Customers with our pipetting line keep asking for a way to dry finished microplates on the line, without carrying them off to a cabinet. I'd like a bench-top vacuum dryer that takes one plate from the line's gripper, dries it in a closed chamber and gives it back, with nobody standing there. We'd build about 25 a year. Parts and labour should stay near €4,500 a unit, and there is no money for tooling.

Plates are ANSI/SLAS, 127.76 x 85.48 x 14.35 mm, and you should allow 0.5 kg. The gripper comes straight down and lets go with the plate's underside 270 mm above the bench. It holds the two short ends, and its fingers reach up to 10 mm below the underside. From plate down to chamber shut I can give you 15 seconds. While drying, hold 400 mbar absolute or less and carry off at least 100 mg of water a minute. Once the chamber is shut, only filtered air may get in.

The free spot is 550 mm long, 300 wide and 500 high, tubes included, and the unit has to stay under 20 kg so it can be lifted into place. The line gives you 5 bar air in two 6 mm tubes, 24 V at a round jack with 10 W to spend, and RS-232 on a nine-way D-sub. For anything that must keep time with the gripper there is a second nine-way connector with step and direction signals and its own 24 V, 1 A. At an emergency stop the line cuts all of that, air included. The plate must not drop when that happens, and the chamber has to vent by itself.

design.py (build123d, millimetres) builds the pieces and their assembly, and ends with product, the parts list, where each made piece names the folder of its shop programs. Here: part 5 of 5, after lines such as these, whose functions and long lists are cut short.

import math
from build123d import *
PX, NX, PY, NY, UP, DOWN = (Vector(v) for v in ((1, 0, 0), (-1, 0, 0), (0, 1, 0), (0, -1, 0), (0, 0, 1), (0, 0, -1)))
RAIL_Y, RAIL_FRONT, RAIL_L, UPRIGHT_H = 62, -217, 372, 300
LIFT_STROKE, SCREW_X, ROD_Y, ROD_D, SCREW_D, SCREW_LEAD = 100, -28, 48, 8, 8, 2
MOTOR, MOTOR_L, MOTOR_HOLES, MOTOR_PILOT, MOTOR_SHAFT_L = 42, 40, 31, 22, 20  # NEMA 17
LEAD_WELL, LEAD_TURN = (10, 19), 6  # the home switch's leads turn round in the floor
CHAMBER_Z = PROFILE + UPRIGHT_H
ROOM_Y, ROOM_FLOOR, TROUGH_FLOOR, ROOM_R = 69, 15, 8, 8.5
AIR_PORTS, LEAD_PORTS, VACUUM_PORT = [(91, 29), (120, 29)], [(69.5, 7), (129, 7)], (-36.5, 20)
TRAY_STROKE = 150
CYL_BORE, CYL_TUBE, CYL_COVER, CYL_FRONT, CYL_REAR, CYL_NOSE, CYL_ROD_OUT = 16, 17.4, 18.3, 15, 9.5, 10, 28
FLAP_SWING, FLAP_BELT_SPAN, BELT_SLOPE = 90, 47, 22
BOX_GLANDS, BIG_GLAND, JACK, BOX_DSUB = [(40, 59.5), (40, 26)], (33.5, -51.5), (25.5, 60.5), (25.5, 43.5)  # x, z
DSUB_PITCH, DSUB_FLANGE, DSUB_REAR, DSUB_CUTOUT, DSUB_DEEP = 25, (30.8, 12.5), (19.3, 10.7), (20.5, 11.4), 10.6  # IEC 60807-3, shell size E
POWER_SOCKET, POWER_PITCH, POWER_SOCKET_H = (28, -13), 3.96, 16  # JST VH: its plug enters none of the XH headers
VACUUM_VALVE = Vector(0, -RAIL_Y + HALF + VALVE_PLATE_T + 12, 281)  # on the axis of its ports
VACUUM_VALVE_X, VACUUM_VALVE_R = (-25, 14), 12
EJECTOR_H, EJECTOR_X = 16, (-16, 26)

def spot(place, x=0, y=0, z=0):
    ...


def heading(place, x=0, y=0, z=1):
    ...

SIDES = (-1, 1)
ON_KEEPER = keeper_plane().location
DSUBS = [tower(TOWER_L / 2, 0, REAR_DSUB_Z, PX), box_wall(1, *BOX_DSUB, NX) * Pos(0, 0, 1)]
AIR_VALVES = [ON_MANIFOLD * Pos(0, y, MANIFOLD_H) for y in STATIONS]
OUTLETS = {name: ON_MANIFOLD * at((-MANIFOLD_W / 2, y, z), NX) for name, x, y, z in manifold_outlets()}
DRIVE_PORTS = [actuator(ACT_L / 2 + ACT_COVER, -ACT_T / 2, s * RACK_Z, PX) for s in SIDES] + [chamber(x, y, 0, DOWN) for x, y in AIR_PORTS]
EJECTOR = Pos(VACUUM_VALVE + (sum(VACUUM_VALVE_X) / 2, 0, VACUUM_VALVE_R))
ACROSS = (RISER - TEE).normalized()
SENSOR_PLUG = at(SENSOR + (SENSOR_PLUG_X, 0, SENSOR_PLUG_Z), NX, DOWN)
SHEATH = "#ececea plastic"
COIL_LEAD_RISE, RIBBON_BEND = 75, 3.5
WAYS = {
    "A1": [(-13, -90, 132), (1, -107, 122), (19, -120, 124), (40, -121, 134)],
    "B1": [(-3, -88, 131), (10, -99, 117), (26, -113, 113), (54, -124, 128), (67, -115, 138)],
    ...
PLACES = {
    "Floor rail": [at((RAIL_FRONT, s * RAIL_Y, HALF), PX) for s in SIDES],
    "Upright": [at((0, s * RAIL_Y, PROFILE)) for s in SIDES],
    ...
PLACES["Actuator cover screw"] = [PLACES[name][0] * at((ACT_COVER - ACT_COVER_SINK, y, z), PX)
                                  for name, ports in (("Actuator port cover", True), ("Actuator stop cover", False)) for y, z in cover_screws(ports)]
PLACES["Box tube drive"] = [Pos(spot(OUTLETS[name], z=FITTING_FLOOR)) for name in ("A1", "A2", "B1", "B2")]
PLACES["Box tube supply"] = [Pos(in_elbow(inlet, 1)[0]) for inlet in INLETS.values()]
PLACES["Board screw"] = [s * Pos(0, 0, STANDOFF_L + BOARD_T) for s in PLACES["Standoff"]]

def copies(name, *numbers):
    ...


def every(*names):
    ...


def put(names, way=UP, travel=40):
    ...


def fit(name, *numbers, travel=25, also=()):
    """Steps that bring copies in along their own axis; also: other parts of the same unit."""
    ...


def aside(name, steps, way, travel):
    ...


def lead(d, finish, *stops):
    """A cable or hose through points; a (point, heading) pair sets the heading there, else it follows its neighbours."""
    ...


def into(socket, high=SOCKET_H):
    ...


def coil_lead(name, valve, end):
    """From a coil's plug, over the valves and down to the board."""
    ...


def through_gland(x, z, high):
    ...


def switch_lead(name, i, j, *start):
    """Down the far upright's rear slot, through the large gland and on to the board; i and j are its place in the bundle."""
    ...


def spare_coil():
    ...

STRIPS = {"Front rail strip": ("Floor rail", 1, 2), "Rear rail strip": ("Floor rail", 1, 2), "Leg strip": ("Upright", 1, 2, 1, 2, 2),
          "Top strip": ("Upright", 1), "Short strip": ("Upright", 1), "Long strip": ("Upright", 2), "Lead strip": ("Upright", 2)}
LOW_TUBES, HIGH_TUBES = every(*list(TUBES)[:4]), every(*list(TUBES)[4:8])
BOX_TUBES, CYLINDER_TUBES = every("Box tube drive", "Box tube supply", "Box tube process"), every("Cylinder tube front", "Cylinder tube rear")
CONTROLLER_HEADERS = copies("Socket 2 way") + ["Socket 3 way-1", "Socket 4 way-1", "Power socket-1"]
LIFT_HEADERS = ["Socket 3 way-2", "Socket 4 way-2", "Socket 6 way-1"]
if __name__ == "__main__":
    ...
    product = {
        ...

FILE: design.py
        # Supplies. The host switches all three off and dumps the air at an emergency stop; the unit has no button of its own.
        #   Box, 24 V 0.4 A from the power jack through a 1 A fuse; 5 V 35 mA from a 78M05 for the ATtiny4313 and the MAX232.
        #   Tower, 24 V 1 A from the host at its one D-sub, through a 1.5 A fuse; 5 V 25 mA from a 78L05. That plug is male: dead when open, and unlike the serial socket.
        #   Air, 5 bar (7 at most): P2 for the flap and the tray, P1 for the ejector.
        #   With no coil on, both drive valves shut all ports: flap and tray stop where they are, and stay there when the air returns. The ejector is off and the chamber vented.
        #   Coil A opens the flap or runs the tray out, and coil B brings it back; only one of the two is on at a time. After a stop, a pulse on the other first fills the side that is throttled.
        # Loads and inputs, each by the cable that ends at the socket of its name:
        #   flap valve A and B, tray valve A and B, ejector valve (15 mA each) and vacuum valve (210 mA): BC817 outputs, each with a diode across the coil
        #   flap shut, flap open, tray out, tray in (reed switches) and pressure (60 mA, PNP): 24 V inputs through dividers
        #   serial: RS-232 from the box's D-sub; power: the jack
        #   motor: A4988 module on the lift board, trimmed to 0.9 A a phase: 0.15 N m, so that the lift stalls at 120 N; at 900 rpm (30 mm/s) that takes 21 V
        #   home: the light switch; host: a ribbon with supply and home, and with step, direction and enable, which reach the driver through resistors
        "cables": [
            switch_lead("flap shut", -1, -1, (spot(PLACES["Actuator switch"][1], 11, 0, -2), PX), (spot(PLACES["Actuator switch"][1], 41, 0, -2), PX), *WAYS["flap shut"]),
            switch_lead("flap open", 1, -1, (spot(PLACES["Actuator switch"][0], 11, 0, -2), PX), (spot(PLACES["Actuator switch"][0], 23, 0, -2), PX), *WAYS["flap open"]),
            *(switch_lead(name, i, 1, (spot(switch, 11 * i, CYL_TUBE / 2 + 2.5), PX * i), *WAYS[name], (spot(gland, z=-TROUGH_FLOOR), DOWN), (spot(gland, z=13), DOWN), *WAYS[name + " below"])
              for name, i, switch, gland in zip(("tray out", "tray in"), (1, -1), PLACES["Cylinder switch"], PLACES["Chamber gland"])),
            lead(4.8, SHEATH, (VACUUM_VALVE + (51, VACUUM_VALVE_R + 43, 0), PY), (VACUUM_VALVE + (51, VACUUM_VALVE_R + 54, 0), PY), *WAYS["vacuum valve"],
                 *through_gland(*BOX_GLANDS[0], 19), *WAYS["vacuum valve inside"], into("vacuum valve")),
            lead(4.8, SHEATH, (spot(SENSOR_PLUG, 18, 0, 22.5), DOWN), (spot(SENSOR_PLUG, 27, 0, 22.5), DOWN), *WAYS["pressure"],
                 *through_gland(*BOX_GLANDS[1], 19), *WAYS["pressure inside"], into("pressure")),
            lead(2.5, "red plastic", (spot(PLACES["Power jack"][0], z=-13), NY), *WAYS["power"], into("power", POWER_SOCKET_H)),
            lead(2.2, "grey plastic", (spot(DSUBS[1], z=-DSUB_DEEP), NY), *WAYS["serial"], into("serial")),
            *(coil_lead(f"{axis} valve {coil}", valve, end) for axis, valve in zip(("flap", "tray"), AIR_VALVES) for coil, end in zip("AB", SIDES)),
            coil_lead("ejector valve", AIR_VALVES[2], 1),
            lead(1, "grey plastic", (spot(DSUBS[0], z=-DSUB_DEEP), NX), (spot(DSUBS[0], 0, RIBBON_BEND, -DSUB_DEEP - RIBBON_BEND), UP), *WAYS["host"], into("host")),
            lead(3, "black plastic", (spot(PLACES["Lift motor"][0], MOTOR / 2 + 3, 8, MOTOR_L - 1), UP), *WAYS["motor"], into("motor")),
            lead(2, "black plastic", *((spot(PLACES["Home switch"][0], 0, -k * LEAD_TURN, -(k % 2) * LEAD_TURN), way) for k, way in enumerate((DOWN, NY, UP))), *WAYS["home"], into("home")),
            lead(7, "green plastic", ((37, -85, 60), (-1, 0, 0.15)), ((30, -85, 61), (-1, 0, 0.15))),  # the plugs of the coiled supply tubes
            lead(7, "green plastic", ((-42, 27, 65), NX), ((-49, 27, 65), NX)),
            lead(6, "#eeece2 plastic", ((-49, 27, 65), NX), (-78, 24, 59), (-92, -2, 49), ((-86, -32, 46), (0.3, -1, 0))),
            lead(6, "#eeece2 plastic", ((30, -85, 61), (-1, 0, 0.15)), *WAYS["spare start"], *spare_coil(), *WAYS["spare end"], ((-240, -112, 3), NY)),
        ],
        "order": [
            {"put": copies("Floor rail")},
            put(copies("Slot nut M6", *range(1, 8)) + copies("Slot nut M4", 1, 2, 3, 4), PX, RAIL_L),
            *aside("base plate", [{"put": ["Base plate-1"]}, *fit("Tower dowel")], UP, 40), *fit("Base screw"),

            # The tower is built and closed before the uprights stand. Its belt is changed with the covers off and the deck's four screws out:
            # deck, lead screw and carriage then lift together, and the screw slides out of its lower bearing.
            put("Tower floor-1"), *fit("Floor screw"), put("Home switch-1"), *fit("Home switch screw"), put(["Screw bearing inner-1", "Screw bearing outer-1"]),
            *aside("lead screw", [{"put": ["Lead screw-1"]}, put("Pulley-3", DOWN), *fit("Pulley set screw", 3)], UP, 30),
            {"put": ["Lift belt-1"], "in_place": "wound"},  # a closed loop, dropped over the screw and hooked on the motor's pulley
            *aside("lift motor", [{"put": every("Lift motor", "Lift rotor")}, put("Pulley-4", DOWN), *fit("Pulley set screw", 4), put("Motor stool-1", DOWN), *fit("Motor screw")], UP, 160),
            *fit("Stool screw"),
            put(copies("Guide rod")), *fit("Rod set screw"), put(copies("Buffer ring", 1, 2), UP, 150),
            *aside("lift carriage", [{"put": ["Lift carriage-1"]}, *fit("Ball bushing"), *fit("Lead nut"), *fit("Nut screw"), *fit("Post"), *fit("Post screw"), *fit("Post cap"),
                                     *fit("Home flag"), *fit("Flag screw")], UP, 150),
            {"group": "lift board", "steps": [{"put": ["Lift board-1"]}, put(LIFT_HEADERS, DOWN)]},
            *aside("deck", [{"put": ["Tower deck-1"]}, put(["Screw bearing inner-2", "Screw bearing outer-2"]), *fit("Retaining washer", 3, 4), *fit("Retaining screw", 3, 4),
                            *fit("Buffer ring", 3, 4), *fit("Standoff", 1, 2, 3, 4), put("@lift board", DOWN), *fit("Board screw", 1, 2, 3, 4)], UP, 120),
            *fit("Bearing nut"),
            *(step for k, way in ((1, NY), (2, PY)) for step in aside(f"tower side {k}", [{"put": [f"Tower side-{k}"]}, put(f"Dsub blank-{k}", way), *fit("Blank screw", 2 * k - 1, 2 * k),
                                                                                          *fit("Blank nut", 2 * k - 1, 2 * k)], way, 40)),
            *fit("Side screw"), put("Front cover-1", NX),
            *aside("rear cover", [{"put": ["Rear cover-1"]}, put("Dsub plug-1", NX), *fit("Jack screw", 1, 2), *fit("Jack screw nut", 1, 2)], PX, 30), *fit("Tower cover screw"),

            # Each upright is equipped on the bench. A jig over the four posts holds the two dowels while the gussets and the back plate are drawn tight.
            {"group": "vacuum valve", "steps": [{"put": every("Vacuum valve", "Valve coil")}, *fit("Ejector"), *fit("Elbow 6", 3), *fit("Vent filter", travel=10), *fit("Large banjo", 1),
                                                put("Valve plate-1", NY), *fit("Valve plate screw", 3, 4)]},
            *aside("near upright", [{"put": ["Upright-1"]}, *fit("Chamber dowel", 1), put(copies("Slot nut M6", 8, 10, 12, 14, 15) + copies("Slot nut M4", 7, 8) + copies("Slot nut M3"), UP, UPRIGHT_H),
                                    put("Gusset-1", NX), put("Gusset-3", PX), *fit("Gusset screw", 8, 10), put("@vacuum valve", PY, 90), *fit("Valve plate screw", 1, 2)], UP, 40),

            *aside("far upright", [{"put": ["Upright-2"]}, *fit("Chamber dowel", 2), put(copies("Slot nut M6", 9, 11, 13, 16, 17) + copies("Slot nut M4", 5, 6), UP, UPRIGHT_H),
                                   put("Gusset-2", NX), put("Gusset-4", PX), *fit("Gusset screw", 9, 11)], PY, 40),
            put(copies("Anchor angle", 1, 2), NY), put("Anchor angle-3", PY), *fit("Gusset screw", *range(1, 8), travel=14), put("Gusset cap-1", UP + NX, 15),
            *(step for name in STRIPS for step in fit(name, travel=10)), *fit("End cap"), put("Back plate-1", PX), *fit("Back screw"),

            {"group": "cylinder", "steps": [{"put": every("Tray cylinder", "Piston rod", "Cylinder switch")}, *fit("Elbow 4", 3, 4),
                                            put("Cylinder foot-1", NX), put("Nose nut-1", NX), *(put(copy, NX) for copy in ("Rod nut-2", "Rod washer-2", "Spacer-3", "Rod washer-1", "Rod nut-1"))]},
            {"group": "tray", "steps": [{"put": ["Tray-1"]}, put("Rod block-1", DOWN), *fit("Rod block screw")]},
            *aside("chamber", [{"put": ["Chamber-1"]}, *fit("Chamber gland"), *fit("Fitting 4", 3, 4, also=["Fitting collar 4"]), *fit("Vacuum union"), *fit("Purge nozzle"),
                               *fit("Elbow 4", 1, 2, travel=60), *fit("Foot dowel", travel=60), put("Ball rail-1", UP, 60), *fit("Ball rail screw", travel=60), put("Rail runner-1", NX, 230),
                               put("@cylinder", UP, 60), *fit("Foot screw", travel=60), {"put": CYLINDER_TUBES, "in_place": "threaded"},
                               put("@tray", UP, 60), *fit("Tray screw", travel=40), put("Microplate-1")], UP, 60),
            put(copies("Gusset", 5, 6), PX + DOWN, 20), *fit("Gusset screw", 12, 13, 14, 15, travel=14),
            put("Lid gasket-1"), put("Lid-1"), *fit("Lid screw"), *fit("Bar screw"), put(every("Large tie mount", "Small tie mount")),

            put("Hinge base-1"), *fit("Hinge base screw"),
            *aside("flap drive", [{"put": every("Actuator body", "Actuator port cover", "Actuator stop cover", "Shut stop bolt", "Open stop bolt", "Pinion shaft", "Pinion bearing",
                                                "Rack piston", "Piston seal", "Actuator switch", "Actuator cover screw")},
                                  *fit("Fitting 4", 1, 2, also=["Fitting collar 4"]), put("Actuator bracket-1", PY), *fit("Actuator screw"), *fit("Belt keeper"), *fit("Keeper screw"),
                                  *fit("Pulley", 2), *fit("Pulley set screw", 2), *fit("Belt guide", 3), *fit("Belt guide screw", 3)], UP, 60),
            *fit("Bracket screw", travel=12), put("Pulley-1", NX, 30),
            {"put": ["Flap belt-1"], "in_place": "wound"},  # a closed loop, laid on both pulleys before the shaft goes through
            put("Hinge shaft-1", PY, 120), *fit("Spacer", 1, 2),
            *fit("Hinge bearing outer", also=["Hinge bearing inner"]), *fit("Retaining washer", 1, 2), *fit("Retaining screw", 1, 2), *fit("Pulley set screw", 1),
            *(put(f"Belt guide-{k}", heading(ON_KEEPER, 0, s, 0), 6) for k, s in ((1, -1), (2, 1), (4, 1))), *fit("Belt guide screw", 1, 2, 4),
            {"group": "flap", "steps": [{"put": ["Flap-1"]}, put(copies("Flap block"), NX), *fit("Flap screw"), put("Flap gasket-1", PX), put(copies("Flap arm"), NX),
                                        *fit("Pivot pin", travel=30), put(copies("Pivot clip"), NX, 10)]},
            {"put": ["@flap"], "path": [[0, 0, -3], [-25, 0, 0]]}, put(copies("Arm cap"), UP, 5), *fit("Arm cap screw"),

            *aside("box", [{"put": ["Box base-1"]},
                           *(put([f"Bulkhead {tube}-{k}", f"Bulkhead collar {tube}-{k}"], PY) for tube in (4, 6) for k in range(1, len(PLACES[f"Bulkhead {tube}"]) + 1)),
                           *fit("Bulkhead nut 4"), *fit("Bulkhead nut 6"), *fit("Dsub socket"), *fit("Jack screw", 3, 4), *fit("Jack screw nut", 3, 4), *fit("Power jack"),
                           *fit("Power jack nut"), *fit("Metal gland"), *fit("Metal gland nut"), *fit("Large gland"), *fit("Large gland nut")], PX, 220),
            *fit("Box screw", travel=60),
            *aside("valves", [{"put": ["Manifold-1"]}, *fit("Fitting 4", 5, 6, 7, 8, also=["Fitting collar 4"]), *fit("Fitting 6", also=["Fitting collar 6"]), *fit("Elbow 6", 1, 2),
                              *fit("Silencer"), *fit("Drive valve"), *fit("Ejector valve"), *fit("Air valve screw", travel=30), *fit("Manifold pillar"),
                              put("Mounting panel-1", NX), *fit("Manifold screw")], PX, 220),
            *fit("Panel screw", travel=60), {"put": BOX_TUBES, "in_place": "threaded"}, *fit("Box vent"), *fit("Box vent nut", travel=10), *fit("Standoff", *range(5, 11), travel=60),
            *aside("controller", [{"put": ["Controller board-1"]}, put(CONTROLLER_HEADERS, PX)], PX, 80),
            *fit("Board screw", *range(5, 11), travel=60), put("Box cover-1", PX, 160), *fit("Cover screw", travel=120),

            put("Sensor clamp-1", PY), *fit("Clamp fixing screw", travel=50), *fit("Sensor socket"), *fit("Clamp screw", travel=35),
            {"group": "vacuum line", "steps": [{"put": ["Vacuum tee-1"]}, put("Valve pipe-1"), put("Cross pipe-1", ACROSS), put("Vacuum elbow-1", ACROSS), put("Chamber pipe-1"),
                                               *fit("Small banjo"), put("Gauge tube-1", ACROSS, 15), put("Vacuum elbow-2", PY), put("Sensor pipe-1", PX), put("Large banjo-2", PX)]},
            {"put": ["@vacuum line"], "path": [[0, 0, -15], [-20, 0, 0], [0, 200, 0]]},  # the tubes give, and each banjo's bolt is screwed home through its ring
            *fit("Sensor body", also=["Sensor head"]), *fit("Sensor plug", also=["Plug nut"]),
            *(put(comb, NY) for comb in copies("Tube comb")), *fit("Comb screw"), {"put": LOW_TUBES, "in_place": "threaded"},
            *(put([f"Throttle-{k}", f"Throttle needle-{k}", f"Throttle nut-{k}"], UP, 12) for k in range(1, 5)), {"put": HIGH_TUBES + ["Tube B3-1"], "in_place": "threaded"},
        ],
        "show": [{"move": {"flap": FLAP_SWING, "lift": 60}, "seconds": 2}, {"move": {"tray": TRAY_STROKE, "lift": 80}, "seconds": 1},
                 {"move": {"lift": LIFT_STROKE}, "seconds": 0.7}, {"move": {"lift": 80}, "seconds": 0.7},
                 {"move": {"tray": 0, "lift": 52}, "seconds": 1}, {"move": {"flap": 0, "lift": 0}, "seconds": 1.8}],
        "carries": [{"on": ["Tray-1"], "newtons": 5}, {"on": copies("Post cap"), "newtons": 5}],
        "spec": {"size": [508, None, 457], "grams": 16800, "volts": 24, "watts": 10,
                 "flows": [*({"of": "air", "bar": 5, "in": spot(OUTLETS[name], z=-8), "out": spot(port, z=-4), "bore": 2}
                             for name, port in zip(("A1", "B1", "B2", "A2"), DRIVE_PORTS)),
                           {"of": "air", "bar": 1, "in": (*VACUUM_PORT, CHAMBER_Z + ROOM_FLOOR - 1), "out": spot(EJECTOR, z=EJECTOR_H), "bore": 4}]},
    }
